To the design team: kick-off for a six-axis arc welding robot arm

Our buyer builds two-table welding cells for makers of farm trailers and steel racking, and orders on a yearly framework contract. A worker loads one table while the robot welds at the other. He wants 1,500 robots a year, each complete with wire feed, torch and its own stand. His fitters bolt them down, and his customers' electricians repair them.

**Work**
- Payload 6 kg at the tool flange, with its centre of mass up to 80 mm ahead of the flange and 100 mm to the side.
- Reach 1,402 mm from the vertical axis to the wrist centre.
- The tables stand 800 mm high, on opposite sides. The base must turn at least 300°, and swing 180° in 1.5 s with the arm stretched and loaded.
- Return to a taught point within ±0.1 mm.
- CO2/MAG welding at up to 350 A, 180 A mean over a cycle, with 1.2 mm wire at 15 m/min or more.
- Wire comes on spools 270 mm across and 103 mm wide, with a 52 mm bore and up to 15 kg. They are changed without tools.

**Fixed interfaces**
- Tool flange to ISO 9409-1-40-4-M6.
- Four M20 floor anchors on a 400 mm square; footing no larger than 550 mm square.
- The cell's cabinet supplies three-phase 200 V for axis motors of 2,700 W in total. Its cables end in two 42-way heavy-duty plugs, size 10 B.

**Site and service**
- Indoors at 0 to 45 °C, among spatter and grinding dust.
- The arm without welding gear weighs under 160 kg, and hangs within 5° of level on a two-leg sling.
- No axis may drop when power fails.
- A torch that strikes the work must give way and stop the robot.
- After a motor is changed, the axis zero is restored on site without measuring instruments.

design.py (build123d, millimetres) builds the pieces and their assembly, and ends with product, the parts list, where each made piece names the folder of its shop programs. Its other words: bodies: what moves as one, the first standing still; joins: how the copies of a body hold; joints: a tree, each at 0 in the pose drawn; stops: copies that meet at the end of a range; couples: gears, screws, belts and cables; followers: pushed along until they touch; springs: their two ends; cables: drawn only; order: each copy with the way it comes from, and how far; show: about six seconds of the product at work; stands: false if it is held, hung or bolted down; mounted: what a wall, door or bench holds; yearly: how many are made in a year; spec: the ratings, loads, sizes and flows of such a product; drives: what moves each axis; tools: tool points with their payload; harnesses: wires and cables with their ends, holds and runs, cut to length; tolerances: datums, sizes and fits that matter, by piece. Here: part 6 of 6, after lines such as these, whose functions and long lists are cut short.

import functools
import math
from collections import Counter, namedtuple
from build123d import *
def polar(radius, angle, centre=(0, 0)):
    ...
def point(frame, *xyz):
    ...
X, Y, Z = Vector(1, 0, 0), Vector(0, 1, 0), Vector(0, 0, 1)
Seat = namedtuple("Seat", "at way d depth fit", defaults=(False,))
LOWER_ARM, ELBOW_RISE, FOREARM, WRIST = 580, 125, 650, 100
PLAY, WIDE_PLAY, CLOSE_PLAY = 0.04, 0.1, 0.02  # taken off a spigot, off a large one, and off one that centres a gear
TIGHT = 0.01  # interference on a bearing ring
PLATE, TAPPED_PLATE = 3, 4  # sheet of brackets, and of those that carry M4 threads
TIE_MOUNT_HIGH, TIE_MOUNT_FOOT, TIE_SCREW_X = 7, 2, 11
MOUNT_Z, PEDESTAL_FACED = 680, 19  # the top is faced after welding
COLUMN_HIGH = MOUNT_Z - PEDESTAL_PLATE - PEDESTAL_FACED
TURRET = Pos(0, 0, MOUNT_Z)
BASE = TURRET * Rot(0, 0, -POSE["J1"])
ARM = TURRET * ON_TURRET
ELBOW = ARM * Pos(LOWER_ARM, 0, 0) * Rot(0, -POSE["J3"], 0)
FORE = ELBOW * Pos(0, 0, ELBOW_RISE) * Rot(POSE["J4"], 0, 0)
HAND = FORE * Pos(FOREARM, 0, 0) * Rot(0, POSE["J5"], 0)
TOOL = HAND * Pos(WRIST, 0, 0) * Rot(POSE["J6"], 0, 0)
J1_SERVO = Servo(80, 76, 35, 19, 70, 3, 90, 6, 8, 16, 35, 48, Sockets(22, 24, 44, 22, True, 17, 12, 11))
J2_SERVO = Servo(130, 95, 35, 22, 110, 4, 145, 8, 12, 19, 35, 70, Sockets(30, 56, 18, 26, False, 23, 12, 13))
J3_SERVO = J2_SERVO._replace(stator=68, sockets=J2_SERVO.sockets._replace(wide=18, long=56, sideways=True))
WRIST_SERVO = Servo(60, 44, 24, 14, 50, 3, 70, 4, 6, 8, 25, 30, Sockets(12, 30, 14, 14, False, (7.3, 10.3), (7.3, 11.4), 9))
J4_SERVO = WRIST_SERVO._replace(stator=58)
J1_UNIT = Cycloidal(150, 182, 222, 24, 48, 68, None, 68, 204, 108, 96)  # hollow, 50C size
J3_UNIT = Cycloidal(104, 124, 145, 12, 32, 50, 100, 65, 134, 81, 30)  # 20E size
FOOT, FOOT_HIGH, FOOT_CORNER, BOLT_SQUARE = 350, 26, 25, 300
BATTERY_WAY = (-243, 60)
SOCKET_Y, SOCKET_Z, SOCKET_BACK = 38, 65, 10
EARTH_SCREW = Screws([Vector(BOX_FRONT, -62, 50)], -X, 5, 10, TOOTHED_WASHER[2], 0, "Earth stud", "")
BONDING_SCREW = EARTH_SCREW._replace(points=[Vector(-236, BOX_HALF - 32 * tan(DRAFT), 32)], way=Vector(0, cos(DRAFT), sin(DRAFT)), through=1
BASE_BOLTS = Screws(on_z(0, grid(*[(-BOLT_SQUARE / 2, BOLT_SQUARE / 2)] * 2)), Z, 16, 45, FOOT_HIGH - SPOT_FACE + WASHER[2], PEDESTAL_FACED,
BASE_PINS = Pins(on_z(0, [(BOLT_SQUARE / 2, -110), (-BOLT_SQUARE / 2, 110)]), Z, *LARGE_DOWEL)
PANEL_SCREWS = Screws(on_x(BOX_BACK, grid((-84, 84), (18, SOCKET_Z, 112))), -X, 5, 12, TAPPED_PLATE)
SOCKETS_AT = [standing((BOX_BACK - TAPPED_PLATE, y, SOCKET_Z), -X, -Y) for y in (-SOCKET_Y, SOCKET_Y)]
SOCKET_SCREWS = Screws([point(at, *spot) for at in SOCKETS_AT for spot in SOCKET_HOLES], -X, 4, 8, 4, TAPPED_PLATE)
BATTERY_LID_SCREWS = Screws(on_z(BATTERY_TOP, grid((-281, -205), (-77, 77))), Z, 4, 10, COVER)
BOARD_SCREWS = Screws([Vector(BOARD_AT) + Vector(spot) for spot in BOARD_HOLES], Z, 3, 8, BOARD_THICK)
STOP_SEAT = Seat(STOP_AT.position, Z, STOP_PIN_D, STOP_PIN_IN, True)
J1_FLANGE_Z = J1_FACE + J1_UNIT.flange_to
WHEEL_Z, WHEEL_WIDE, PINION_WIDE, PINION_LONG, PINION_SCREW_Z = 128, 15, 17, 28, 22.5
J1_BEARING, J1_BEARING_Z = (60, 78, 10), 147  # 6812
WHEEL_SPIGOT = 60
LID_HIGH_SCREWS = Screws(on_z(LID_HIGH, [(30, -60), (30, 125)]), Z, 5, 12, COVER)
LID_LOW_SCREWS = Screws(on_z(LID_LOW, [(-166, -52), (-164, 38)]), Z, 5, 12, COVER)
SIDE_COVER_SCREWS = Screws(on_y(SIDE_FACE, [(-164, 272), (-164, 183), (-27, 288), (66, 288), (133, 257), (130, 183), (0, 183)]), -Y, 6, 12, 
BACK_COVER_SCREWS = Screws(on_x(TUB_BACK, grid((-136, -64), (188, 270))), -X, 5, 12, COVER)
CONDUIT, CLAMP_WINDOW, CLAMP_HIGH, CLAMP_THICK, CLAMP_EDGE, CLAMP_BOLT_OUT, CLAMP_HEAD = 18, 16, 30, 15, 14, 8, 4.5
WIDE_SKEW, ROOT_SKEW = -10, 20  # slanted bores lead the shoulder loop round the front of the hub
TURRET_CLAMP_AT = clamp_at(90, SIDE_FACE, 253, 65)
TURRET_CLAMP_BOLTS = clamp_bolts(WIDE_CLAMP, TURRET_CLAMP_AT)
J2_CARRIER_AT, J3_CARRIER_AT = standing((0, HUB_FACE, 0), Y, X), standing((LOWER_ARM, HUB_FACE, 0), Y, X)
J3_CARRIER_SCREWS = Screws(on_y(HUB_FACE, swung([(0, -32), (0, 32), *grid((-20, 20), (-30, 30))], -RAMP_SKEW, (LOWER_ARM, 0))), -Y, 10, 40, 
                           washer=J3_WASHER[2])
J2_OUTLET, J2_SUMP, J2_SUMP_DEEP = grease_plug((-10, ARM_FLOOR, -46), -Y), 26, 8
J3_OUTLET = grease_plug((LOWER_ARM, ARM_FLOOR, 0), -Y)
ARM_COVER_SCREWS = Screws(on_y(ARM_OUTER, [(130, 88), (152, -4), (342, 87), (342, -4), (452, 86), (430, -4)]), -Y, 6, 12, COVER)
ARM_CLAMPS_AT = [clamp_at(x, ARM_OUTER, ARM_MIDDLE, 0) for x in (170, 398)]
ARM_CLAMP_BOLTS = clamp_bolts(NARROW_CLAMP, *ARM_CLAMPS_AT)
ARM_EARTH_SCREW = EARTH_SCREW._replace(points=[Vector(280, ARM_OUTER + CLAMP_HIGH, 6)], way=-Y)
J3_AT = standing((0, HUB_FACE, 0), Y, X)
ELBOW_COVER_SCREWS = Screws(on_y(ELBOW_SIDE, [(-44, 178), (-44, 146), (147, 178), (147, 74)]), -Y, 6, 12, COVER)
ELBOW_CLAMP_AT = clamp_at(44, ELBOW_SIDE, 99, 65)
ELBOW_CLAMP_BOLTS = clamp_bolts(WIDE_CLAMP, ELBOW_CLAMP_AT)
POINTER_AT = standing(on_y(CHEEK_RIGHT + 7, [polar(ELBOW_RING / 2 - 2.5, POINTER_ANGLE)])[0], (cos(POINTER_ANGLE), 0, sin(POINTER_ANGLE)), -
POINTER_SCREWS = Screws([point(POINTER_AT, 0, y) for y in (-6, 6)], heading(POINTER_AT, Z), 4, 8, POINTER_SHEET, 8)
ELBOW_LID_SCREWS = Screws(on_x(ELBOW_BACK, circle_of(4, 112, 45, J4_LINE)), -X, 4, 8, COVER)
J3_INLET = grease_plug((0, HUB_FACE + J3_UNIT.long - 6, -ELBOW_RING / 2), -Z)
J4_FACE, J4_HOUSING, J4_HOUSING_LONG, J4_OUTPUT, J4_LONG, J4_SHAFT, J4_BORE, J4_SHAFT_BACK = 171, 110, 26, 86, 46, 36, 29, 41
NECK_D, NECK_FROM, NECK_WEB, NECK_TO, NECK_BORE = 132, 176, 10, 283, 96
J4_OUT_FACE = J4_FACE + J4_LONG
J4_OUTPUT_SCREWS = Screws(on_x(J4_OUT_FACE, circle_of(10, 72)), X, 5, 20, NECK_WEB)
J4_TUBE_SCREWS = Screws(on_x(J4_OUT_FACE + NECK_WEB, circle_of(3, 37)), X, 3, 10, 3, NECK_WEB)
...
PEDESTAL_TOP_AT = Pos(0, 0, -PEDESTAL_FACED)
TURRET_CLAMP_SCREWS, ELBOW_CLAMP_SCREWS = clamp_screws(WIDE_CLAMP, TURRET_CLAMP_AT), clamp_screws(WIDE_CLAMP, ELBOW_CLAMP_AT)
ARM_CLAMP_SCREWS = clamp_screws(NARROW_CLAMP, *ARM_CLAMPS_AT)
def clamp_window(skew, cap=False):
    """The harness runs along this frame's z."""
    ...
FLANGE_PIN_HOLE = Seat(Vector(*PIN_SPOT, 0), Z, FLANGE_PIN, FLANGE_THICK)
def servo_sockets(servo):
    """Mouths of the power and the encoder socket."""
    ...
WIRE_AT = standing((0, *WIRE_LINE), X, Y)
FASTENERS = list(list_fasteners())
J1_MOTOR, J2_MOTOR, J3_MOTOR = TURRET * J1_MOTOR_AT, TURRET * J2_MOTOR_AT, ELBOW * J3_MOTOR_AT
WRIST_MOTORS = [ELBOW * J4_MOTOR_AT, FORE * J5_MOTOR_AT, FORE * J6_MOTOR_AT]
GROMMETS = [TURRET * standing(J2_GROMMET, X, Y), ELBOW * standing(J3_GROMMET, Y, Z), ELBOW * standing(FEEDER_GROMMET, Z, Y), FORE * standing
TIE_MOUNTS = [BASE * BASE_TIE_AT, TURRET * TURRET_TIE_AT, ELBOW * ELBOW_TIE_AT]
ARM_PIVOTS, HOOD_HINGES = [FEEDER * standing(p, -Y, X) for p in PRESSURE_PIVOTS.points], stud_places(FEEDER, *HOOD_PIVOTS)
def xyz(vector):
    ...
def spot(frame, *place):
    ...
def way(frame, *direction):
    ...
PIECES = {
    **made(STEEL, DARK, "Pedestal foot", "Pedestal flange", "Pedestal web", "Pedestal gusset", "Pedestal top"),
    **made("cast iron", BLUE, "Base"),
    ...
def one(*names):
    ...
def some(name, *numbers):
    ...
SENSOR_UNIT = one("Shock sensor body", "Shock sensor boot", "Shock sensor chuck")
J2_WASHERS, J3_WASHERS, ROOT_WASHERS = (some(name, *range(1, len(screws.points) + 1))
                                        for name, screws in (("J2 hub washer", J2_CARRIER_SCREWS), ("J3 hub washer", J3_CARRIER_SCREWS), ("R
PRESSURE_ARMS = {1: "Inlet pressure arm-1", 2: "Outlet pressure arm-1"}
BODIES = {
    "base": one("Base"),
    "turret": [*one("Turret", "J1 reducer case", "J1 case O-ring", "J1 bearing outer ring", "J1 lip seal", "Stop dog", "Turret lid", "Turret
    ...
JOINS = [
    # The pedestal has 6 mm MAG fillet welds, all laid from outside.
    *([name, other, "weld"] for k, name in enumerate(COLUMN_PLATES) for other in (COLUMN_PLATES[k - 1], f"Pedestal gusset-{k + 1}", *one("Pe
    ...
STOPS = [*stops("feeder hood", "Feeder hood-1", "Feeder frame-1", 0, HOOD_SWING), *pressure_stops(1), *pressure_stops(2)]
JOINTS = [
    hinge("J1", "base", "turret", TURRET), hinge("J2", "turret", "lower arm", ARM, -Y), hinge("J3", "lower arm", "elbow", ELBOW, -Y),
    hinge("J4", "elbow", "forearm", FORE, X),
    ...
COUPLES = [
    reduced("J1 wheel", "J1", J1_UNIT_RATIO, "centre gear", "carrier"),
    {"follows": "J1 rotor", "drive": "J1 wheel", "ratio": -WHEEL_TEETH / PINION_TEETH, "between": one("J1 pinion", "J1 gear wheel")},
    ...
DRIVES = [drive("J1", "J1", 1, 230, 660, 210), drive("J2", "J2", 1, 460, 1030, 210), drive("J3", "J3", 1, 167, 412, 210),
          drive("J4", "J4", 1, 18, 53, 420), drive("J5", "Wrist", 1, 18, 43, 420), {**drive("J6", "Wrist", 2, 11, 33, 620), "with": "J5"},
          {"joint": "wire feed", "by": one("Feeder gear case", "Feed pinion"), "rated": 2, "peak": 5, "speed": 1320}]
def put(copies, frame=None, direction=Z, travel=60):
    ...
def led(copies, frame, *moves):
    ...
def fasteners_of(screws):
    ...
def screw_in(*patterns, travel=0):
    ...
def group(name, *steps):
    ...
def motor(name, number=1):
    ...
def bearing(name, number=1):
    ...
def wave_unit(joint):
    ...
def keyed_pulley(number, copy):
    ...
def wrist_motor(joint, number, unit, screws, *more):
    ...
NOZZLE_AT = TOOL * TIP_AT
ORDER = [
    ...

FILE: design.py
    put("@elbow", ELBOW, Y, 16), put(J3_WASHERS, ARM, -Y), *screw_in(J3_CARRIER_SCREWS, J3_INLET, J3_OUTLET),
    put("Elbow pointer-1", ELBOW * POINTER_AT, Z, 20), *screw_in(POINTER_SCREWS),
    put("Forearm neck-1", FORE, X), *screw_in(J4_OUTPUT_SCREWS), put("J4 cable tube-1", FORE, X, 170), *screw_in(J4_TUBE_SCREWS), put("Small dowel-1", FORE, X),

    group("cross shaft", put(bearing("Shaft", 2)), put("Cross shaft-1", HAND, -Y)),
    group("trunnion", put("Wrist trunnion-1"), put("@cross shaft", HAND, Y), put(bearing("Shaft"), HAND, -Y),
          put("Bearing spacer-1", HAND, -Y), put("Mitre key-1", HAND * MITRES_AT[0], X), put("Mitre gear-1", HAND, -Y), *screw_in(MITRE_SCREWS[0]), put(bearing("Wrist"), HAND, Y)),
    group("J6 reducer", put(wave_unit("J6")), put("Bearing spacer-3", HAND, -X), put("Mitre key-2", HAND * MITRES_AT[1], X), put("Mitre gear-2", HAND, -X),
          *screw_in(MITRE_SCREWS[1])),
    wrist_motor("J5", 2, motor("Wrist"), J5_MOTOR_SCREWS), wrist_motor("J6", 3, motor("Wrist", 2), J6_MOTOR_SCREWS),
    group("tool flange", put("Tool flange-1"), put("Dowel-2", TOOL, -X), put("Dowel-1", TOOL, X)),
    group("forearm", put("Forearm-1"), put("Wrist body-1", HAND, X, 100), put(wave_unit("J5"), FORE, -Y), *screw_in(J5_HOUSING_SCREWS, J5_OUTPUT_SCREWS),
          put("@trunnion", FORE, Y), *screw_in(TRUNNION_SCREWS), put("Bearing cap-1", FORE, Y), *screw_in(CAP_SCREWS),
          put("@J6 reducer", HAND, X, 90), *screw_in(J6_HOUSING_SCREWS, *WRIST_PLUGS),
          put("@tool flange", TOOL, X), *screw_in(FLANGE_SCREWS), put("Blanking plug-1", FORE * BLANK_AT, Z, 20)),
    # The root's screws are tightened along the bare forearm, before pulleys, motors and covers stand in the driver's way.
    put("@forearm", FORE, X), *(led(name, FORE, X * 40, (0, p.Y, p.Z))
                                for washer, screw, p in zip(ROOT_WASHERS, fasteners_of(ROOT_SCREWS), ROOT_SCREWS.points) for name in (washer, screw.copy)),
    put("Bearing spacer-2", FORE, Y), *keyed_pulley(5, "Driven pulley-2"), *keyed_pulley(4, "Driven pulley-1"),

    led("Tie mount-1", BASE, Z * 30, X * -130), *screw_in(BASE_TIE_SCREW, travel=170), put("Battery board-1", BASE, Z, 40), *screw_in(BOARD_SCREWS, travel=40),
    led("Tie mount-2", TIE_MOUNTS[1], Z * 10, X * -100),
    put("Toothed lock washer-1", BASE, -X, 170), put("Toothed lock washer-2", BASE, BONDING_SCREW.way), put("Toothed lock washer-3", ARM, -Y),
    *screw_in(EARTH_SCREW, BONDING_SCREW, ARM_EARTH_SCREW, travel=170), *screw_in(TURRET_TIE_SCREW, travel=190),
    # Both forearm motors are plugged before they go into their bays.
    put("@J5 motor", FORE, -Y, 110), *screw_in(J5_PLATE_SCREWS), put("@J6 motor", FORE, Y, 110), *screw_in(J6_PLATE_SCREWS),
    *(put(f"Grommet-{k + 1}", at, Z, 15) for k, at in enumerate(GROMMETS[:3])), led("Grommet-4", FORE, X * 35, Y * 80),
    group("panel", put("Connector panel-1"), put(some("Base socket", 1, 2), BASE, -X), *screw_in(SOCKET_SCREWS)),
    put("@panel", BASE, -X), *screw_in(PANEL_SCREWS), put("Battery lid-1", BASE), *screw_in(BATTERY_LID_SCREWS),
    *(put([*some(f"Wide clamp {half}", 1, 2), *one(f"Root clamp {half}", f"Narrow clamp {half}")], TURRET, -Y) for half in ("body", "cap")),
    *screw_in(TURRET_CLAMP_BOLTS, ARM_CLAMP_BOLTS, ELBOW_CLAMP_BOLTS),
    put("Turret side cover-1", TURRET, -Y), *screw_in(TURRET_CLAMP_SCREWS, SIDE_COVER_SCREWS), put("Lifting stud-1", TURRET, -Y), put("Stud pin-1", TURRET, Z, 30),
    put("Harness cover-1", ARM, -Y), *screw_in(ARM_CLAMP_SCREWS, ARM_COVER_SCREWS),
    put("Elbow side cover-1", ELBOW, -Y), *screw_in(ELBOW_CLAMP_SCREWS, ELBOW_COVER_SCREWS), put("Elbow back cover-1", ELBOW, -X, 20), *screw_in(ELBOW_LID_SCREWS),
    put("Turret back cover-1", TURRET, -X), *screw_in(BACK_COVER_SCREWS), put("Turret lid-1", TURRET, Z, 30), *screw_in(LID_HIGH_SCREWS, LID_LOW_SCREWS),
    put(some("Eye bolt", 1, 2), TURRET), put("Forearm cover-1", FORE, -Y), put("Forearm cover-2", FORE, Y), *screw_in(*FORE_COVER_SCREWS),

    group("pedestal", put("Pedestal foot-1"), *(put(some(f"Pedestal {kind}", 1, 2), BASE, Z, COLUMN_HIGH) for kind in ("flange", "web")),
          put(some("Pedestal gusset", 1, 2, 3, 4), BASE, Z, COLUMN_HIGH), put("Pedestal top-1", BASE), put(some("Base dowel", 1, 2), BASE)),
    put("@pedestal", BASE, -Z),  # the pedestal is anchored first, and a hoist lowers the arm onto it in its transport pose
    *(led(name, BASE, Z * 60, p) for k, p in enumerate(BASE_BOLTS.points) for name in (f"Washer-{k + 1}", fasteners_of(BASE_BOLTS)[k].copy)),
    put(some("Base plug", 1, 2), BASE, -X),

    put(some("Feeder riser", 1, 2), ELBOW), *screw_in(RISER_FOOT_SCREWS),
    group("tray", put("Feeder tray-1"), put("Cable support-1", FEEDER, -Z), put("Gas valve-1", FEEDER), *screw_in(SUPPORT_SCREWS, VALVE_SCREWS),
          put(some("Lock nut", 1, 2), FEEDER, -Z, 12)),
    group("feed motor", put(one("Feeder gear case", "Feed pinion")), put("Feeder motor-1", FEEDER * FEED_MOTOR_AT), *screw_in(FEED_MOTOR_SCREWS, travel=90)),
    *(group(f"tensioner {k}", put(f"Tension rod-{k}"), *(put(f"{name}-{k}", FEEDER) for name in ("Spring seat", "Pressure spring", "Pressure knob"))) for k in (1, 2)),
    group("feeder", put("Feeder frame-1"), *(put([f"Feed roll-{k}", f"Roll axle-{k}"], FEEDER, -Y) for k in (1, 2)),
          *screw_in(ROLL_SCREWS, travel=70), *(led(arm, FEEDER, Z * 2, Y * -75) for arm in PRESSURE_ARMS.values()), put(some("Arm pivot screw", 1, 2), FEEDER, -Y, 80),
          *(led([f"Feed roll-{k}", f"Roll axle-{k}"], FEEDER, Z * 1.5, Y * -60) for k in (3, 4)), *screw_in(*UPPER_ROLL_SCREWS, travel=70),
          *(step for k, at in enumerate(ROD_PINS_AT, 1) for step in (led(f"@tensioner {k}", FEEDER, Z * 3, Y * -50), put(f"Tension rod pin-{k}", FEEDER * at, Z, 40))),
          put("Feeder outlet-1", FEEDER, X), *screw_in(OUTLET_SCREWS, travel=60), put("@feed motor", FEEDER, Y, 100), *screw_in(FEED_GEAR_SCREWS, travel=90)),
    put("@tray", FEEDER), *screw_in(RISER_HEAD_SCREWS), *(led(nut, FEEDER, Z * -11, X * 160) for nut in some("Lock nut", 3, 4, 5, 6)),
    put("@feeder", FEEDER), put("Spring washer-1", FEEDER, -Y), *screw_in(FEEDER_SCREWS, WELD_BOLT), put(some("Lock nut", 7, 8, 9, 10), FEEDER, -Z, 12),
    *(put([f"Cable saddle-{k}", f"Saddle lining-{k}"], FEEDER, Z, 30) for k in (1, 2)), *screw_in(SADDLE_SCREWS),
    put("Feeder hood-1", FEEDER, -Y, 70), put(some("Hood friction washer", 1, 2), FEEDER, -Z, 20), *(put(f"Hood pivot screw-{k + 1}", at, Z, 13) for k, at in enumerate(HOOD_HINGES)),
    group("power pin", put(one("Torch cable sleeve", "Power pin")), put("Power pin O-ring-2", FEEDER, -X), put("Power pin O-ring-1", FEEDER, -X)),
    put("Inlet boot-1", FEEDER, -X), put("@power pin", FEEDER, X), *screw_in(POWER_PIN_SCREW),

    group("reel stand", put("Reel post-1"), put("Reel bracket-1", TURRET), put(some("Post sleeve", 1, 2), TURRET, -Z, 90),
          put("Outlet arm-1", TURRET, Y), put("Reel hub plate-1", TURRET, Y), *screw_in(HUB_BOLTS),
          put("Reel spindle-1", TURRET, Y), *screw_in(SPINDLE_BOLT), put("Outlet boot-1", TURRET * OUTLET_AT), put("Outlet nut-1", TURRET * OUTLET_AT, -Z, 20),
          put("Spool cover-1", TURRET, Y, 130), *screw_in(GUARD_SCREWS)),
    put("@reel stand", TURRET, Y), *screw_in(POST_BOLTS), put("Brake washer-1", TURRET, Y, 130), put(one("Spool", "Wire coil"), TURRET, Y, 130),
    group("brake", put("Brake plate-1"), put("Brake washer-2", TURRET, -Y)),
    put("@brake", TURRET, Y), put("Brake spring-1", TURRET, Y), put(one("Reel knob", "Knob insert"), TURRET, Y),

    put("Torch hub-1", TOOL, X), *screw_in(TORCH_HUB_SCREWS), put(some("Small dowel", 2, 3), TOOL), put("Torch holder-1", TOOL), *screw_in(HOLDER_SCREWS),
    group("sensor", put(SENSOR_UNIT), put(some("Small dowel", 4, 5), TOOL, -Z)), put("@sensor", TOOL), *screw_in(SENSOR_SCREWS),
    # The sleeves shrink at 340 C, so they go on first; the bush is then moulded between them.
    group("neck", put("Torch neck-1"), {"put": ["Neck sleeve-1"], "along": "Torch neck-1"}, put("Tail sleeve-1", TOOL, -X, 160), put("Neck bush-1", TOOL, Z, 30),
          put("Neck ring-1", NOZZLE_AT)),
    put("@neck", TOOL, X, 190), *screw_in(CHUCK_SET_SCREW, NECK_SCREW),
    put(one("Torch cable nut", "Torch cable boot", "Torch cable sheath", "Terminal cover"), TOOL, -X, 25),
    *(put(one(*names), NOZZLE_AT, Z, 90) for names in (["Tip holder"], ["Torch insulator", "Insulator shell"], ["Contact tip"], ["Gas diffuser"], ["Gas nozzle"])),
]


# ---------------------------------------------------------------- wiring
# The controller stands in a cabinet of its own and reaches the arm through the two base sockets.
#   Motors    three phases at 200 V from the six servo amplifiers, through base socket 1, three times the rated current at peak; an earth wire to each.
#             J2 7 A on AWG14 and the 40 A contacts 1 to 4; J1 4.4 A and J3 4 A on AWG16 and the 16 A contacts 5 to 12;
#             J4 1.6 A, J5 and J6 0.9 A on AWG22 and 5 A contacts. J1 to J3 have sealed metal plugs: M17 (14 A) and M23 (28 A).
#   Earth     from the socket's two earth terminals, 41 and 42, to studs in the lower arm and the base.
#   Brakes    24 V from the controller's six brake outputs, through base socket 1: 0.8 A at most each, on AWG24. They hold without power.
#   Encoders  5 V, 0.15 A on AWG24 and a screened serial pair from each amplifier, through base socket 2; each screen has a pin at both ends.
#   Backup    3.6 V, 0.1 mA for each encoder from the battery board in the base, on AWG26.
#   Feeder    24 V, 3.5 A from the welder's feed control, through base socket 1, on AWG22.
#   Gas valve 24 V, 0.2 A from the welder's gas output, through base socket 1, on AWG24.
#   Sensor    the torch's shock switch opens the controller's 24 V stop input (10 mA), through the torch cable, the feeder and base socket 2.
#             That input and the stop buttons on cabinet and pendant cut the amplifiers and drop the brakes.
#   Welding   from the welder through the power cable, the feeder's outlet and the torch cable; it returns through the work.
# The bought feeder joins its two sockets to the terminals for motor, valve and sensor; that wiring is not drawn
def end(copy, by, frame, at, out, **more):
    return {"on": copy, "by": by, "at": spot(frame, at), "out": way(frame, out), **more}


def hold(frame, at, along, **more):
    return {"at": spot(frame, at), "along": way(frame, Vector(along).normalized()), **more}


def through(frame, *points):
    return [spot(frame, p) for p in points]


Axle = namedtuple("Axle", "brake servo at size amps first_pin")
AXLES = [Axle("J1 motor brake-1", J1_SERVO, J1_MOTOR, "AWG16", 4.4, 5), Axle("J2 motor brake-1", J2_SERVO, J2_MOTOR, "AWG14", 7, 1),
         Axle("J3 motor brake-1", J3_SERVO, J3_MOTOR, "AWG16", 4, 9), Axle("J4 motor brake-1", J4_SERVO, WRIST_MOTORS[0], "AWG22", 1.6, 13),
         *(Axle(f"Wrist motor brake-{k}", WRIST_SERVO, WRIST_MOTORS[k], "AWG22", 0.9, 13 + 4 * k) for k in (1, 2))]


def motor_wires(number, axle):
    phases = (("U", "red", axle.amps), ("V", "white", axle.amps), ("W", "black", axle.amps), ("PE", "green-yellow", 0))
    return [*([f"{net}{number}", f"base.{axle.first_pin + k}", f"J{number}.{k + 1}", f"{axle.size} PTFE {colour}", amps] for k, (net, colour, amps) in enumerate(phases)),
            *([f"BRAKE{pole}{number}", f"base.{23 + 2 * number + k}", f"J{number}.{k + 5}", f"AWG24 PTFE {colour}", 0.8] for k, (pole, colour) in enumerate((("+", "yellow"), ("-", "blue"))))]


def encoder_wires(number):
    return [[f"5V_{number}", f"base.{5 * number - 4}", f"J{number}.1", "AWG24 PTFE red", 0.15], [f"0V_{number}", f"base.{5 * number - 3}", f"J{number}.2", "AWG24 PTFE black", 0.15],
            [f"BAT{number}", f"battery.{2 * number - 1}", f"J{number}.5", "AWG26 PTFE orange", 0.001], ["GND", f"battery.{2 * number}", f"J{number}.6", "AWG26 PTFE grey", 0.001]]


def encoder_cable(number):
    cores = (("DATA+", 3, "blue", 0.02), ("DATA-", 4, "white", 0.02), ("SCREEN", 7, "screen", 0))
    return {"kind": "1x2x0.14 screened robot cable, thin-wall ETFE", "d": 2.4, "from": "base", "to": f"J{number}",
            "cores": [[f"{net}{number}", str(5 * number - 2 + k), str(pin), colour, amps] for k, (net, pin, colour, amps) in enumerate(cores)]}


def earth_ring(frame, screws, out):
    return end(fasteners_of(screws)[0].copy, "ring M5", frame, screws.points[0] + screws.way * screws.grip, out, row=way(frame, screws.way))


def gas_hose(start, stop):
    return {"kind": "black PU hose 6x4", "d": 6, "from": start, "to": stop}


def covered(cover, *via):
    return {"via": list(via), "cover": cover}


CLAMPS = {"turret clamp": ("Wide clamp body-1", TURRET * TURRET_CLAMP_AT * clamp_window(WIDE_SKEW)),
          "root clamp": ("Root clamp body-1", ARM * ARM_CLAMPS_AT[0] * clamp_window(ROOT_SKEW)),
          "tip clamp": ("Narrow clamp body-1", ARM * ARM_CLAMPS_AT[1]),
          "elbow clamp": ("Wide clamp body-2", ELBOW * ELBOW_CLAMP_AT * clamp_window(WIDE_SKEW))}
# Across J2 and J3 the two conduits lie side by side as one band, each just long enough for the joint's travel.
SHOULDER_LOOP = [[(127, -152, 319), (168, -161, 350), (198, -164, 390), (214, -160, 441), (234, -151, 496)],
                 [(141, -152, 309), (182, -161, 340), (212, -164, 380), (228, -160, 431), (248, -151, 486)]]
ELBOW_LOOP = [[(x, y, z - lane * CONDUIT) for x, y, z in ((454, -145, 37), (502, -166, 22), (552, -173, 17), (610, -159, 16))] for lane in (0, 1)]


def arm_harness(name, lane, plugs, wires, cables=()):
    """The power harness (lane 0) and the signal harness (lane 1) take the same way, side by side."""
    s = 2 * lane - 1

    def run(start, lengths, stop, *points, cover="ties"):
        via = [start, lengths[lane], *points, stop]
        return covered(cover, *via) if cover else via

    def motor_end(axle, plug):
        mouth = servo_sockets(axle.servo)[lane]
        return end(axle.brake, plug, axle.at, mouth.origin, mouth.z_dir, row=way(axle.at, mouth.y_dir), keyed="label")

    ends = {"base": end("Connector panel-1", "heavy-duty 42", BASE * SOCKETS_AT[lane], Z * -SOCKET_BACK, -Z, drawn=f"Base socket-{lane + 1}", amps=(16, 5)[lane], keyed="code pins"),
            "feeder": end("Feeder frame-1", "M12 4", FEEDER, FEEDER_SOCKETS[lane], X, keyed="coding"),
            **{f"J{k + 1}": motor_end(axle, plug) for k, (axle, plug) in enumerate(zip(AXLES, plugs))}}
    ends["J5"]["exit"] = way(FORE, -X)
    holds = {**{tie: hold(at, (0, turn * s * radius, TIE_MOUNT_HIGH + radius), X, tie=f"Tie mount-{k + 1}")
                for k, (tie, at, radius, turn) in enumerate(zip(("base tie", "turret tie", "elbow tie"), TIE_MOUNTS, (6, 6, 3.5), (-1, 1, -1)))},
             **{clamp: hold(at, X * s * CONDUIT / 2, Z, by=copy) for clamp, (copy, at) in CLAMPS.items()},
             **{f"{place} grommet": hold(at, (3 * s, 0, -3), Z, by=f"Grommet-{k + 1}") for k, (place, at) in enumerate(zip(("J2", "J3", "feeder", "forearm"), GROMMETS))},
             "tub": hold(TURRET, (28, 30, 283 + 6 * s), Y, body="turret"), "barrel": hold(ELBOW, (40 + 6 * s, -45 + 3 * s, 169), (-1, 2, 0), body="elbow")}
    # Through J1 and J4 the wires lie loose in acetal tubes, so that each twists by itself; their ties are closed with both axes at mid travel.
    runs = [run("base tie", (470, 467), "turret tie", *through(BASE, (-150, 6 * s, 24), (-95, 6 * s, 14), (-42, 6 * s, 11), (-4, 7 * s, 38)),
                *through(TURRET, (7 * s, 0, 110), (7 * s, 0, 200)), cover=None),
            run("turret tie", (120, 100), "tub", *through(TURRET, (6 * s, 8, 319), (6 + 6 * s, 36, 323))),
            run("tub", (175, 185), "J1", *through(TURRET, (8 + 6 * s, 102 + 5 * s, 288), (-22, 100, 255 + 11 * s))),
            run("tub", (135, 115), "J2 grommet", *through(TURRET, (26 + 4 * s, 100 - 4 * s, 318)), cover="sleeve"),
            run("J2 grommet", (170, 135), "J2", *through(TURRET, (92, 100 + 4 * s, 326), (116 + 4 * s, 70 + 8 * s, 342), (140 - 8 * s, 54 + 12 * s, 350)), cover="sleeve"),
            run("turret tie", (330, 325), "turret clamp", *through(TURRET, *((x + 6 * s, y, z) for x, y, z in ((0, -8, 318), (2, -30, 323), (8, -49, 294), (10, -58, 246), (12, -92, 214), (42, -134, 203), (76, -145, 222))))),
                        run("turret clamp", (377, 368), "root clamp", *through(TURRET, *SHOULDER_LOOP[lane]), cover="conduit 12"),
            run("root clamp", (230, 230), "tip clamp", cover="sleeve"),
                        run("tip clamp", (300, 300), "elbow clamp", *through(ARM, *ELBOW_LOOP[lane]), cover="conduit 12"),
            run("elbow clamp", (145, 160), "barrel", *through(ELBOW, (60 + 8 * s, -126, 142), (58 + 7 * s, -95, 169))),
            run("barrel", (145, 165), "J4", *through(ELBOW, (52, -3 + 3 * s, 162), (92 + 3 * s, -14, 145 - 5 * s))),
            run("barrel", (150, 155), "J3 grommet", *through(ELBOW, (10, 5, 160 + 3 * s), (-18, 36, 132 + 3 * s)), cover="sleeve"),
            run("J3 grommet", (122, 155), "J3", *through(ELBOW, (-34, 100 + 6 * s, 126 + 3 * s), (-68, 100 + 12 * s, 112 - 6 * s)), cover="sleeve"),
            run("barrel", (140, 135), "feeder grommet", *through(ELBOW, (58, -8 + 3 * s, 172), (108, -18 + 3 * s, 164)), cover="sleeve"),
            run("feeder grommet", (230, 290), "feeder", *through(ELBOW, (140, -20 + 4 * s, 232)),
                *through(FEEDER, (170, -10 + 5 * s, -18), (232 + 8 * s, 0, 4), (212 + 8 * s, 6, 42 + 13 * s)), cover="conduit 5"),
            run("barrel", (155, 170), "elbow tie", *through(ELBOW, (4, -12 + 4 * s, 172), (-26, -2 + 4 * s, 164), (-34, 3 * s, 142))),
            run("elbow tie", (287, 288), "forearm grommet", *through(ELBOW, *((x, 0, ELBOW_RISE - 3.5 * s) for x in (100, 170, 240))), cover=None),
            run("forearm grommet", (120, 120), "J5", *through(FORE, (312, 14, -6 * s), (322, 34, -14 * s), (320, 16, -20 * s))),
            run("forearm grommet", (220, 220), "J6", *through(FORE, *((x, y, -8 * s) for x, y in ((319, 24), (334, 49), (372, 57), (403, 50), (413, 30)))), cover="sleeve")]
    if cables:
        ends["battery"] = {"board": "Battery board-1", "ref": "J1"}
        runs += [["base", 145, "base tie"], covered("ties", "battery", 160, *through(BASE, (*BATTERY_WAY, 125), (-246, 48, 92), (-244, 16, 48)), "base tie")]
    else:
        ends["J2"]["fitted_in_place"] = ends["J3"]["fitted_in_place"] = True  # the shells go onto the crimped contacts behind the grommet holes
        ends.update({"earth": earth_ring(BASE, EARTH_SCREW, Z), "arm earth": earth_ring(ARM, ARM_EARTH_SCREW, -X)})
        runs += [["base", 145, "base tie"], ["base", 175, *through(BASE, (-205, -58, 96)), "earth"], ["root clamp", 125, "arm earth"]]
    return {"name": name, "after": fasteners_of(TURRET_TIE_SCREW)[0].copy, "ends": ends, "holds": holds, "runs": runs, "wires": wires, "cables": list(cables)}


POWER_HARNESS = arm_harness("Power", 0, ["M17 7", "M23 6", "M23 6"] + ["Micro-Fit 2x3"] * 3, [
    *(wire for number, axle in enumerate(AXLES, 1) for wire in motor_wires(number, axle)),
    ["PE", "base.42", "earth.1", "1.5 mm2 green-yellow"], ["PE", "base.41", "arm earth.1", "AWG16 PTFE green-yellow"],
    ["FEED+", "base.37", "feeder.1", "AWG22 PTFE brown", 3.5], ["FEED-", "base.38", "feeder.3", "AWG22 PTFE blue", 3.5],
    ["GAS+", "base.39", "feeder.2", "AWG24 PTFE white", 0.2], ["GAS-", "base.40", "feeder.4", "AWG24 PTFE black", 0.2]])
SIGNAL_HARNESS = arm_harness("Signal", 1, ["M12 8"] * 3 + ["Nano-Fit 2x4"] * 3, [
    *(wire for number in range(1, 7) for wire in encoder_wires(number)),
    ["SHOCK1", "base.31", "feeder.2", "AWG24 PTFE white", 0.01], ["SHOCK2", "base.32", "feeder.4", "AWG24 PTFE black", 0.01]],
    [encoder_cable(number) for number in range(1, 7)])
WELD_AMPS = 180  # mean over a cycle of welds and moves
# The torch cable is a stock 1.2 m one and hangs outside the arm. It reaches both ends of J5 wherever the torch's boot clears the forearm;
# with J4 and J6 at their ends together it is bent tightly, so programs don't dwell there.
TORCH_LOOP = [(430, -25, 110), (650, 20, 160), (850, 130, 180), (930, 240, 120), (880, 270, 10), (790, 200, -50), (700, 120, -90)]
TORCH_HARNESS = {
    "name": "Torch cable",
    "ends": {"feeder": end("Torch cable sleeve-1", "mould", FEEDER * WIRE_AT, Z * SLEEVE_TO, Z), "torch": end("Torch cable boot-1", "mould", TOOL * TORCH_AT, Z * TORCH_BOOT_BACK, -Z)},
    "runs": [covered("sleeve", "feeder", 1200, *through(FEEDER, *TORCH_LOOP), "torch")],
    "wires": [*(["WELD", f"feeder.{k}", f"torch.{k}", "10 mm2 silicone flex black", WELD_AMPS / 5] for k in range(1, 6)),
              ["SHOCK1", "feeder.6", "torch.6", "AWG24 PTFE white", 0.01], ["SHOCK2", "feeder.7", "torch.7", "AWG24 PTFE black", 0.01]],
    "cables": [{"kind": "black PA hose 10x8", "d": 10, "from": "feeder", "to": "torch"}],  # the core tube: shielding gas, and the wire's liner
}
WELDING_HARNESS = {
    "name": "Welding power", "after": "@feeder",
    "ends": {"outlet": end("Feeder outlet-1", "ring M8", FEEDER, WELD_STUD, (0.6, 0, -0.8), row=way(FEEDER, -Y)),
             "valve": end("Gas valve-1", "fitting", FEEDER * VALVE_AT, (-VALVE_SIZE[0] / 2, 0, VALVE_PORT_Z), -X),
             "welder": {"by": "open", "body": "elbow", "at": spot(FEEDER, -562, 110, -205), "out": way(FEEDER, 0.7, -0.2, -0.7)}},
    # The gas hose runs beside the saddles, and is tied to the cable behind them.
    "holds": {**{f"saddle {k + 1}": hold(FEEDER * at, Z * SADDLE / 2, -X, by=f"Saddle lining-{k + 1}") for k, at in enumerate(SADDLES_AT)},
              **{f"tray tie {k + 1}": hold(FEEDER, (x, TRAY_LANE, WELD_CABLE / 2 + 0.2), -X, tie="Feeder tray-1") for k, x in enumerate(TRAY_TIES_X)},
              "lead": hold(FEEDER, (-275, -45, -2), (-1, 0.1, -0.35), body="elbow")},
    "runs": [["outlet", 112, *through(FEEDER, (160, -55, 22)), "tray tie 2"], ["tray tie 2", 167, "tray tie 1", 112, *through(FEEDER, (-112, -53, 8)), "saddle 2", 45, "saddle 1", 61, "lead"],
             ["valve", 316, *through(FEEDER, (-80, -22, VALVE_PORT_Z), (-170, -26, 8), (-215, -30, 7)), "lead"],
             covered("ties", "lead", 460, *through(FEEDER, (-325, -30, -42), (-404, 25, -140), (-450, 70, -245), (-497, 90, -250)), "welder")],
    "cables": [{"kind": "1x70 silicone flex welding cable", "d": WELD_CABLE, "from": "outlet", "to": "welder", "cores": [["WELD", "1", "1", "black", WELD_AMPS]]},
               gas_hose("valve", "welder")],
}
GAS_HOSE = {
    "name": "Gas hose", "after": "@feeder",
    "ends": {"valve": end("Gas valve-1", "fitting", FEEDER * VALVE_AT, (VALVE_SIZE[0] / 2, 0, VALVE_PORT_Z), X), "outlet": end("Feeder outlet-1", "fitting", FEEDER, GAS_PORT, -Z)},
    "runs": [["valve", 80, "outlet"]],
    "cables": [gas_hose("valve", "outlet")],
}
VALVE_LEAD = {
    "name": "Gas valve lead", "after": "@feeder",
    "ends": {"coil": end("Gas valve-1", "lead", FEEDER * VALVE_AT, (-13, -4, 36), -X),
             "frame": end("Feeder frame-1", "spade 4.8", FEEDER, (-24, -2, 36), -Y, row=way(FEEDER, Z), pitch=9)},
    "runs": [["coil", 75, "frame"]],
    "wires": [["GAS+", "frame.1", "coil.1", "AWG22 white", 0.2], ["GAS-", "frame.2", "coil.2", "AWG22 black", 0.2]],
}
FEED_MOTOR_LEAD = {
    "name": "Feed motor lead",
    "ends": {"motor": end("Feeder motor-1", "lead", FEEDER * FEED_MOTOR_AT, (0, -FEED_MOTOR_D / 2, 110), -Y),
             "frame": end("Feeder frame-1", "spade 6.3", FEEDER, (80, FEED_GEAR_Y, 30), Y, row=way(FEEDER, X), pitch=12)},
    "runs": [covered("sleeve", "motor", 85, *through(FEEDER, (96, 60, 50)), "frame")],
    "wires": [["FEED+", "frame.1", "motor.1", "AWG18 red", 3.5], ["FEED-", "frame.2", "motor.2", "AWG18 black", 3.5]],
}
SENSOR_LEAD = {
    "name": "Shock sensor lead",
    "ends": {"cable": end("Torch cable sheath-1", "mould", TOOL * TORCH_AT, (0, 17, -50), (0, 0.6, 0.8)),
             "sensor": end("Shock sensor body-1", "lead", TOOL * TORCH_AT, (0, 23, SENSOR_FROM), -Z)},
    "runs": [covered("sleeve", "cable", 88, *through(TOOL * TORCH_AT, (0, 28, -15)), "sensor")],
    "wires": [["SHOCK1", "cable.1", "sensor.1", "AWG24 PTFE white", 0.01], ["SHOCK2", "cable.2", "sensor.2", "AWG24 PTFE black", 0.01]],
}
SENSOR_TAIL = {
    "name": "Shock sensor tail",
    "ends": {"cable": end("Torch cable sleeve-1", "mould", FEEDER * WIRE_AT, (0, 25, SLEEVE_FROM + 23), (0, 0.6, -0.8)),
             "frame": end("Feeder frame-1", "spade 4.8", FEEDER, (FEEDER_FRONT, WIRE_LINE[0], 128), X, row=way(FEEDER, Y), pitch=9)},
    "runs": [covered("sleeve", "cable", 64, "frame")],
    "wires": [["SHOCK1", "cable.1", "frame.1", "AWG22 white", 0.01], ["SHOCK2", "cable.2", "frame.2", "AWG22 black", 0.01]],
}
HARNESSES = [SIGNAL_HARNESS, POWER_HARNESS, TORCH_HARNESS, WELDING_HARNESS, GAS_HOSE, VALVE_LEAD, FEED_MOTOR_LEAD, SENSOR_LEAD, SENSOR_TAIL]

# The welding wire runs from the reel to the feeder in a Bowden conduit, whose last stretch lies in a black hose,
# and from the feed rolls to the contact tip in a liner. The conduit hangs free; its points ride with the nearest link
OUTLET_MOUTH = point(REEL_AT.inverse() * OUTLET_AT, 0, 0, -REEL_SHEET - OUTLET_THREAD_LONG)
OFF_COIL = math.degrees(math.atan2(OUTLET_MOUTH.Y, OUTLET_MOUTH.X) - math.acos(COIL_D / 2 / math.hypot(OUTLET_MOUTH.X, OUTLET_MOUTH.Y)))
HOSE_FROM = ["elbow", spot(FEEDER, -339, -50, 7), way(FEEDER, 0.5, 0.3, 0.8)]
CONDUIT_WAY = [
    {"d": 13, "finish": "#2b7de0 plastic",
     "through": [["turret", spot(TURRET * OUTLET_AT, 0, 0, OUTLET_BOOT), way(TURRET * OUTLET_AT, Z)],
                 *(["turret", p] for p in through(TURRET, (-647, 258, 841), (-756, 255, 807), (-799, 250, 729), (-751, 245, 634), (-596, 235, 577), (-474, 215, 590),
                                                  (-355, 175, 630), (-268, 140, 562), (-190, 90, 464), (-59, -20, 414), (63, -150, 466))),
                 ["lower arm", spot(TURRET, 172, -205, 597)], ["lower arm", spot(TURRET, 280, -170, 774)], HOSE_FROM]},
    {"d": 20, "finish": "black rubber", "through": [HOSE_FROM, ["elbow", spot(FEEDER * WIRE_AT, 0, 0, INLET_TO), way(FEEDER, X)]]},
    {"d": WIRE, "finish": "copper", "through": [["turret", p] for p in through(TURRET * REEL_AT, (*polar((COIL_D + WIRE) / 2, OFF_COIL), OUTLET_OUT), OUTLET_MOUTH)]},
    {"d": WIRE, "finish": "copper", "through": [["elbow", p] for p in through(FEEDER * WIRE_AT, Z * INLET_TO, Z * SLEEVE_TO)]},
    {"d": LINER, "finish": "steel", "through": [["flange", spot(at, Z * z), way(at, Z)] for at, z in (
        (TOOL * TORCH_AT, TORCH_BOOT_BACK), (TOOL * TORCH_AT, TORCH_KNEE), (NOZZLE_AT, -TORCH_END), (NOZZLE_AT, TIP_HOLDER_LONG - 8))]},
]


# ---------------------------------------------------------------- tolerances
COAXIAL = 0.03  # the zone of seats that share an axis
MOTOR_OFF_CENTRE = 0.03  # what the reducers allow between their pilot and the motor's bore


def round_fit(at, d, size, position=COAXIAL, ra=1.6):
    return {"at": xyz(at), "d": d, "size": size, "position": position, "ra": ra}


def ring_fit(z, nominal, drawn, low, high, ra=0.8, position=COAXIAL):
    """A bearing seat on the z axis, from its ISO 286 deviations in microns."""
    return round_fit(Z * z, drawn, [round(nominal + microns / 1000 - drawn, 3) for microns in (low, high)], position, ra)


def bores(seats, position=None):
    return [round_fit(seat.at - seat.way * seat.depth / 2, seat.d, "H7", position or (0.1 if seat.d > 100 else 0.05)) for seat in seats if seat.fit]


def datum_bore(seat):
    """The other bores are placed from it, so it has only a size."""
    return {"at": xyz(seat.at - seat.way * seat.depth / 2), "d": seat.d, "size": "H7", "ra": 1.6}


def on_wall(seat):
    return seat.at - seat.way * seat.depth / 2 + X * seat.d / 2


def drawing(datums, *features):
    return {"general": "ISO 2768-mK", "datums": [xyz(Vector(datum)) for datum in datums], "features": list(features)}


J1_PILOT, J1_BEARING_SEAT, J2_PILOT, J3_PILOT = TURRET_SEATS[0], TURRET_SEATS[2], J2_REDUCER_SEATS[1], J3_REDUCER_SEATS[1]
TOLERANCES = {
    "Pedestal top": drawing([Z * PEDESTAL_FACED], *bores([hole._replace(fit=True) for hole in BASE_PINS.holes(at=PEDESTAL_TOP_AT)], 0.2)),
    "Base": drawing([(FOOT / 2 - 10, 0, 0)], *bores(BASE_SEATS), *bores([BASE_PIN_HOLE._replace(fit=True), STOP_SEAT], 0.2)),
    "Turret": drawing([(J1_UNIT.circle / 2, 0, J1_FLANGE_Z), on_wall(J1_PILOT), on_wall(J2_PILOT)],
                      datum_bore(J1_PILOT), datum_bore(J2_PILOT), *bores([seat for seat in TURRET_SEATS[1:] if seat is not J1_BEARING_SEAT], 0.05), *bores(J2_MOTOR_SEATS, 2 * MOTOR_OFF_CENTRE),
                      ring_fit(J1_BEARING_Z + J1_BEARING[2] / 2, J1_BEARING[1], J1_BEARING_SEAT.d, -39, -9, 1.6, 0.05)),  # N7; 0.025 off centre takes 0.02 of the backlash
    "Lower arm": drawing([J2_CARRIER_AT.position + X * J2_SUMP], *bores(ARM_SEATS)),
    "Elbow housing": drawing([point(J3_AT, J3_UNIT.circle / 2, 0, J3_UNIT.flange_to), on_wall(J3_PILOT)],
                             datum_bore(J3_PILOT), *bores(ELBOW_SEATS), *bores(J3_MOTOR_SEATS, 2 * MOTOR_OFF_CENTRE)),
    "Forearm neck": drawing([(J4_OUTPUT / 2 - 2, 0, J4_OUT_FACE), (J4_OUTPUT / 2, 0, J4_OUT_FACE - 2)],
                            round_fit(Z * (J4_OUT_FACE - 2), J4_OUTPUT, "H7"), round_fit(Z * (NECK_TO - 2), NECK_BORE, "H7", 0.05)),
    "Forearm": drawing([(NECK_TO, 0, NECK_D / 2 - 8)], *bores(FOREARM_SEATS), {"at": [NECK_TO - ROOT_SPIGOT / 2, 0, (NECK_BORE - WIDE_PLAY) / 2], "size": "h7"}),
    "Wrist body": drawing([Y * J5_OUT_FACE], *bores(WRIST_SEATS)),
    "Bearing cap": drawing([(WAVE_CIRCLE / 2, 0, 0), ((WAVE_BODY - PLAY) / 2, 0, -2)], round_fit(Z * -2, WAVE_BODY - PLAY, "js7"),
                           ring_fit(0, SUPPORT_BEARING[1], SUPPORT_BEARING[1] - 2 * TIGHT, -33, -8, 1.6)),  # N7
    "Wrist trunnion": drawing([(TRUNNION_FLANGE / 2 - 4, 0, TRUNNION_SEAT), ((GEAR_ROOM - PLAY) / 2, 0, TRUNNION_SEAT - 3)],
                              round_fit(Z * (TRUNNION_SEAT - 3), GEAR_ROOM - PLAY, "js6", ra=0.8),
                              ring_fit(SUPPORT_BEARING_Y + SUPPORT_BEARING[2] / 2, SUPPORT_BEARING[0], SUPPORT_BEARING[0] + TIGHT, 2, 15),  # k6
                              *(ring_fit(y + SHAFT_BEARING[2] / 2, SHAFT_BEARING[1], SHAFT_BEARING[1] - TIGHT, -20, -9) for y in SHAFT_BEARINGS_Y)),  # N6
    "J1 gear wheel": drawing([(WHEEL_SPIGOT / 2 + 3, 0, 0), ((WHEEL_SPIGOT - PLAY) / 2, 0, -2)], round_fit(Z * -2, WHEEL_SPIGOT - PLAY, "js6", ra=0.8),
                             ring_fit(J1_BEARING_Z - WHEEL_Z + J1_BEARING[2] / 2, J1_BEARING[0], J1_BEARING[0] + TIGHT, 2, 15)),  # k5
    "Tool flange": drawing([X * (REGISTER / 2 + 2)], *bores([Seat(Z * 0, Z, REGISTER, REGISTER_DEEP, True), FLANGE_PIN_HOLE._replace(fit=True)])),
}

product = {
    "name": "Arc welding robot arm",
    "yearly": 1500,
    "pieces": PIECES,
    "bodies": {body: copies + [fastener.copy for fastener in FASTENERS if fastener.body == body] for body, copies in BODIES.items()},
    "joins": JOINS,
    "joints": JOINTS,
    "stops": STOPS,
    "followers": [{"joint": f"spring seat {k}", "between": [f"Spring seat-{k}", arm], "toward": -1} for k, arm in PRESSURE_ARMS.items()],
    "couples": COUPLES,
    "drives": DRIVES,
    "springs": [{"copy": "Brake spring-1", "from": ["turret", spot(TURRET * REEL_AT, 0, 0, BRAKE_PLATE_Z + PLATE)], "to": ["turret", spot(TURRET * REEL_AT, 0, 0, KNOB_Z + KNOB_POCKET)]},
                *({"copy": f"Pressure spring-{k}", "from": [f"spring seat {k}", spot(FEEDER * at * ON_SEAT, 0, 0, 0)],
                   "to": [f"pressure knob {k}", spot(FEEDER * at * ON_SEAT, 0, 0, PRESSURE_FITTED)]} for k, at in enumerate(RODS_AT, 1))],
    "tools": [{"on": "Tool flange-1", "at": xyz(TOOL.position), "payload_kg": 6}],
    "harnesses": HARNESSES,
    "cables": CONDUIT_WAY,
    "order": ORDER,
    "tolerances": TOLERANCES,
    "show": [{"move": {"J1": -10, "J4": 12, "J6": -15, "wire feed": 720}, "seconds": 1.5, "steady": True},
             {"move": {"J2": 55, "J3": -35, "J4": 35, "J5": 25, "J6": 12}, "seconds": 1},
             {"move": {"J1": -185}, "seconds": 1.5},
             {"move": {"J2": 12, "J3": -22, "J4": 60, "J5": -12, "J6": 10}, "seconds": 1},
             {"move": {"J1": -195, "J4": 72, "J6": -5, "wire feed": 1440}, "seconds": 1.5, "steady": True}],
    # 144 kg of arm; pedestal (120 kg) and welding equipment (24 kg) are estimates
    "spec": {"grams": 288000, "volts": 200, "watts": 2700, "celsius": [0, 45], "mates": [["Tool flange-1", f"PCD {FLANGE_CIRCLE}"]],
             "flows": [{"of": "CO2", "bar": 0.2, "in": spot(FEEDER, GAS_PORT + Z * 2), "out": spot(FEEDER * WIRE_AT, 0, 0, SLEEVE_TO - 2), "bore": 1.5},
                       {"of": "CO2", "bar": 0.2, "in": spot(TOOL * TORCH_AT, (LINER + CONDUCTOR.bore) / 4, 0, TORCH_BOOT_BACK + 2), "out": spot(NOZZLE_AT, 5, 0, NOZZLE_TO - 2), "bore": 1.5}]},
    "stands": False,
    "mounted": ["Pedestal foot-1"],  # by four M20 floor anchors
}
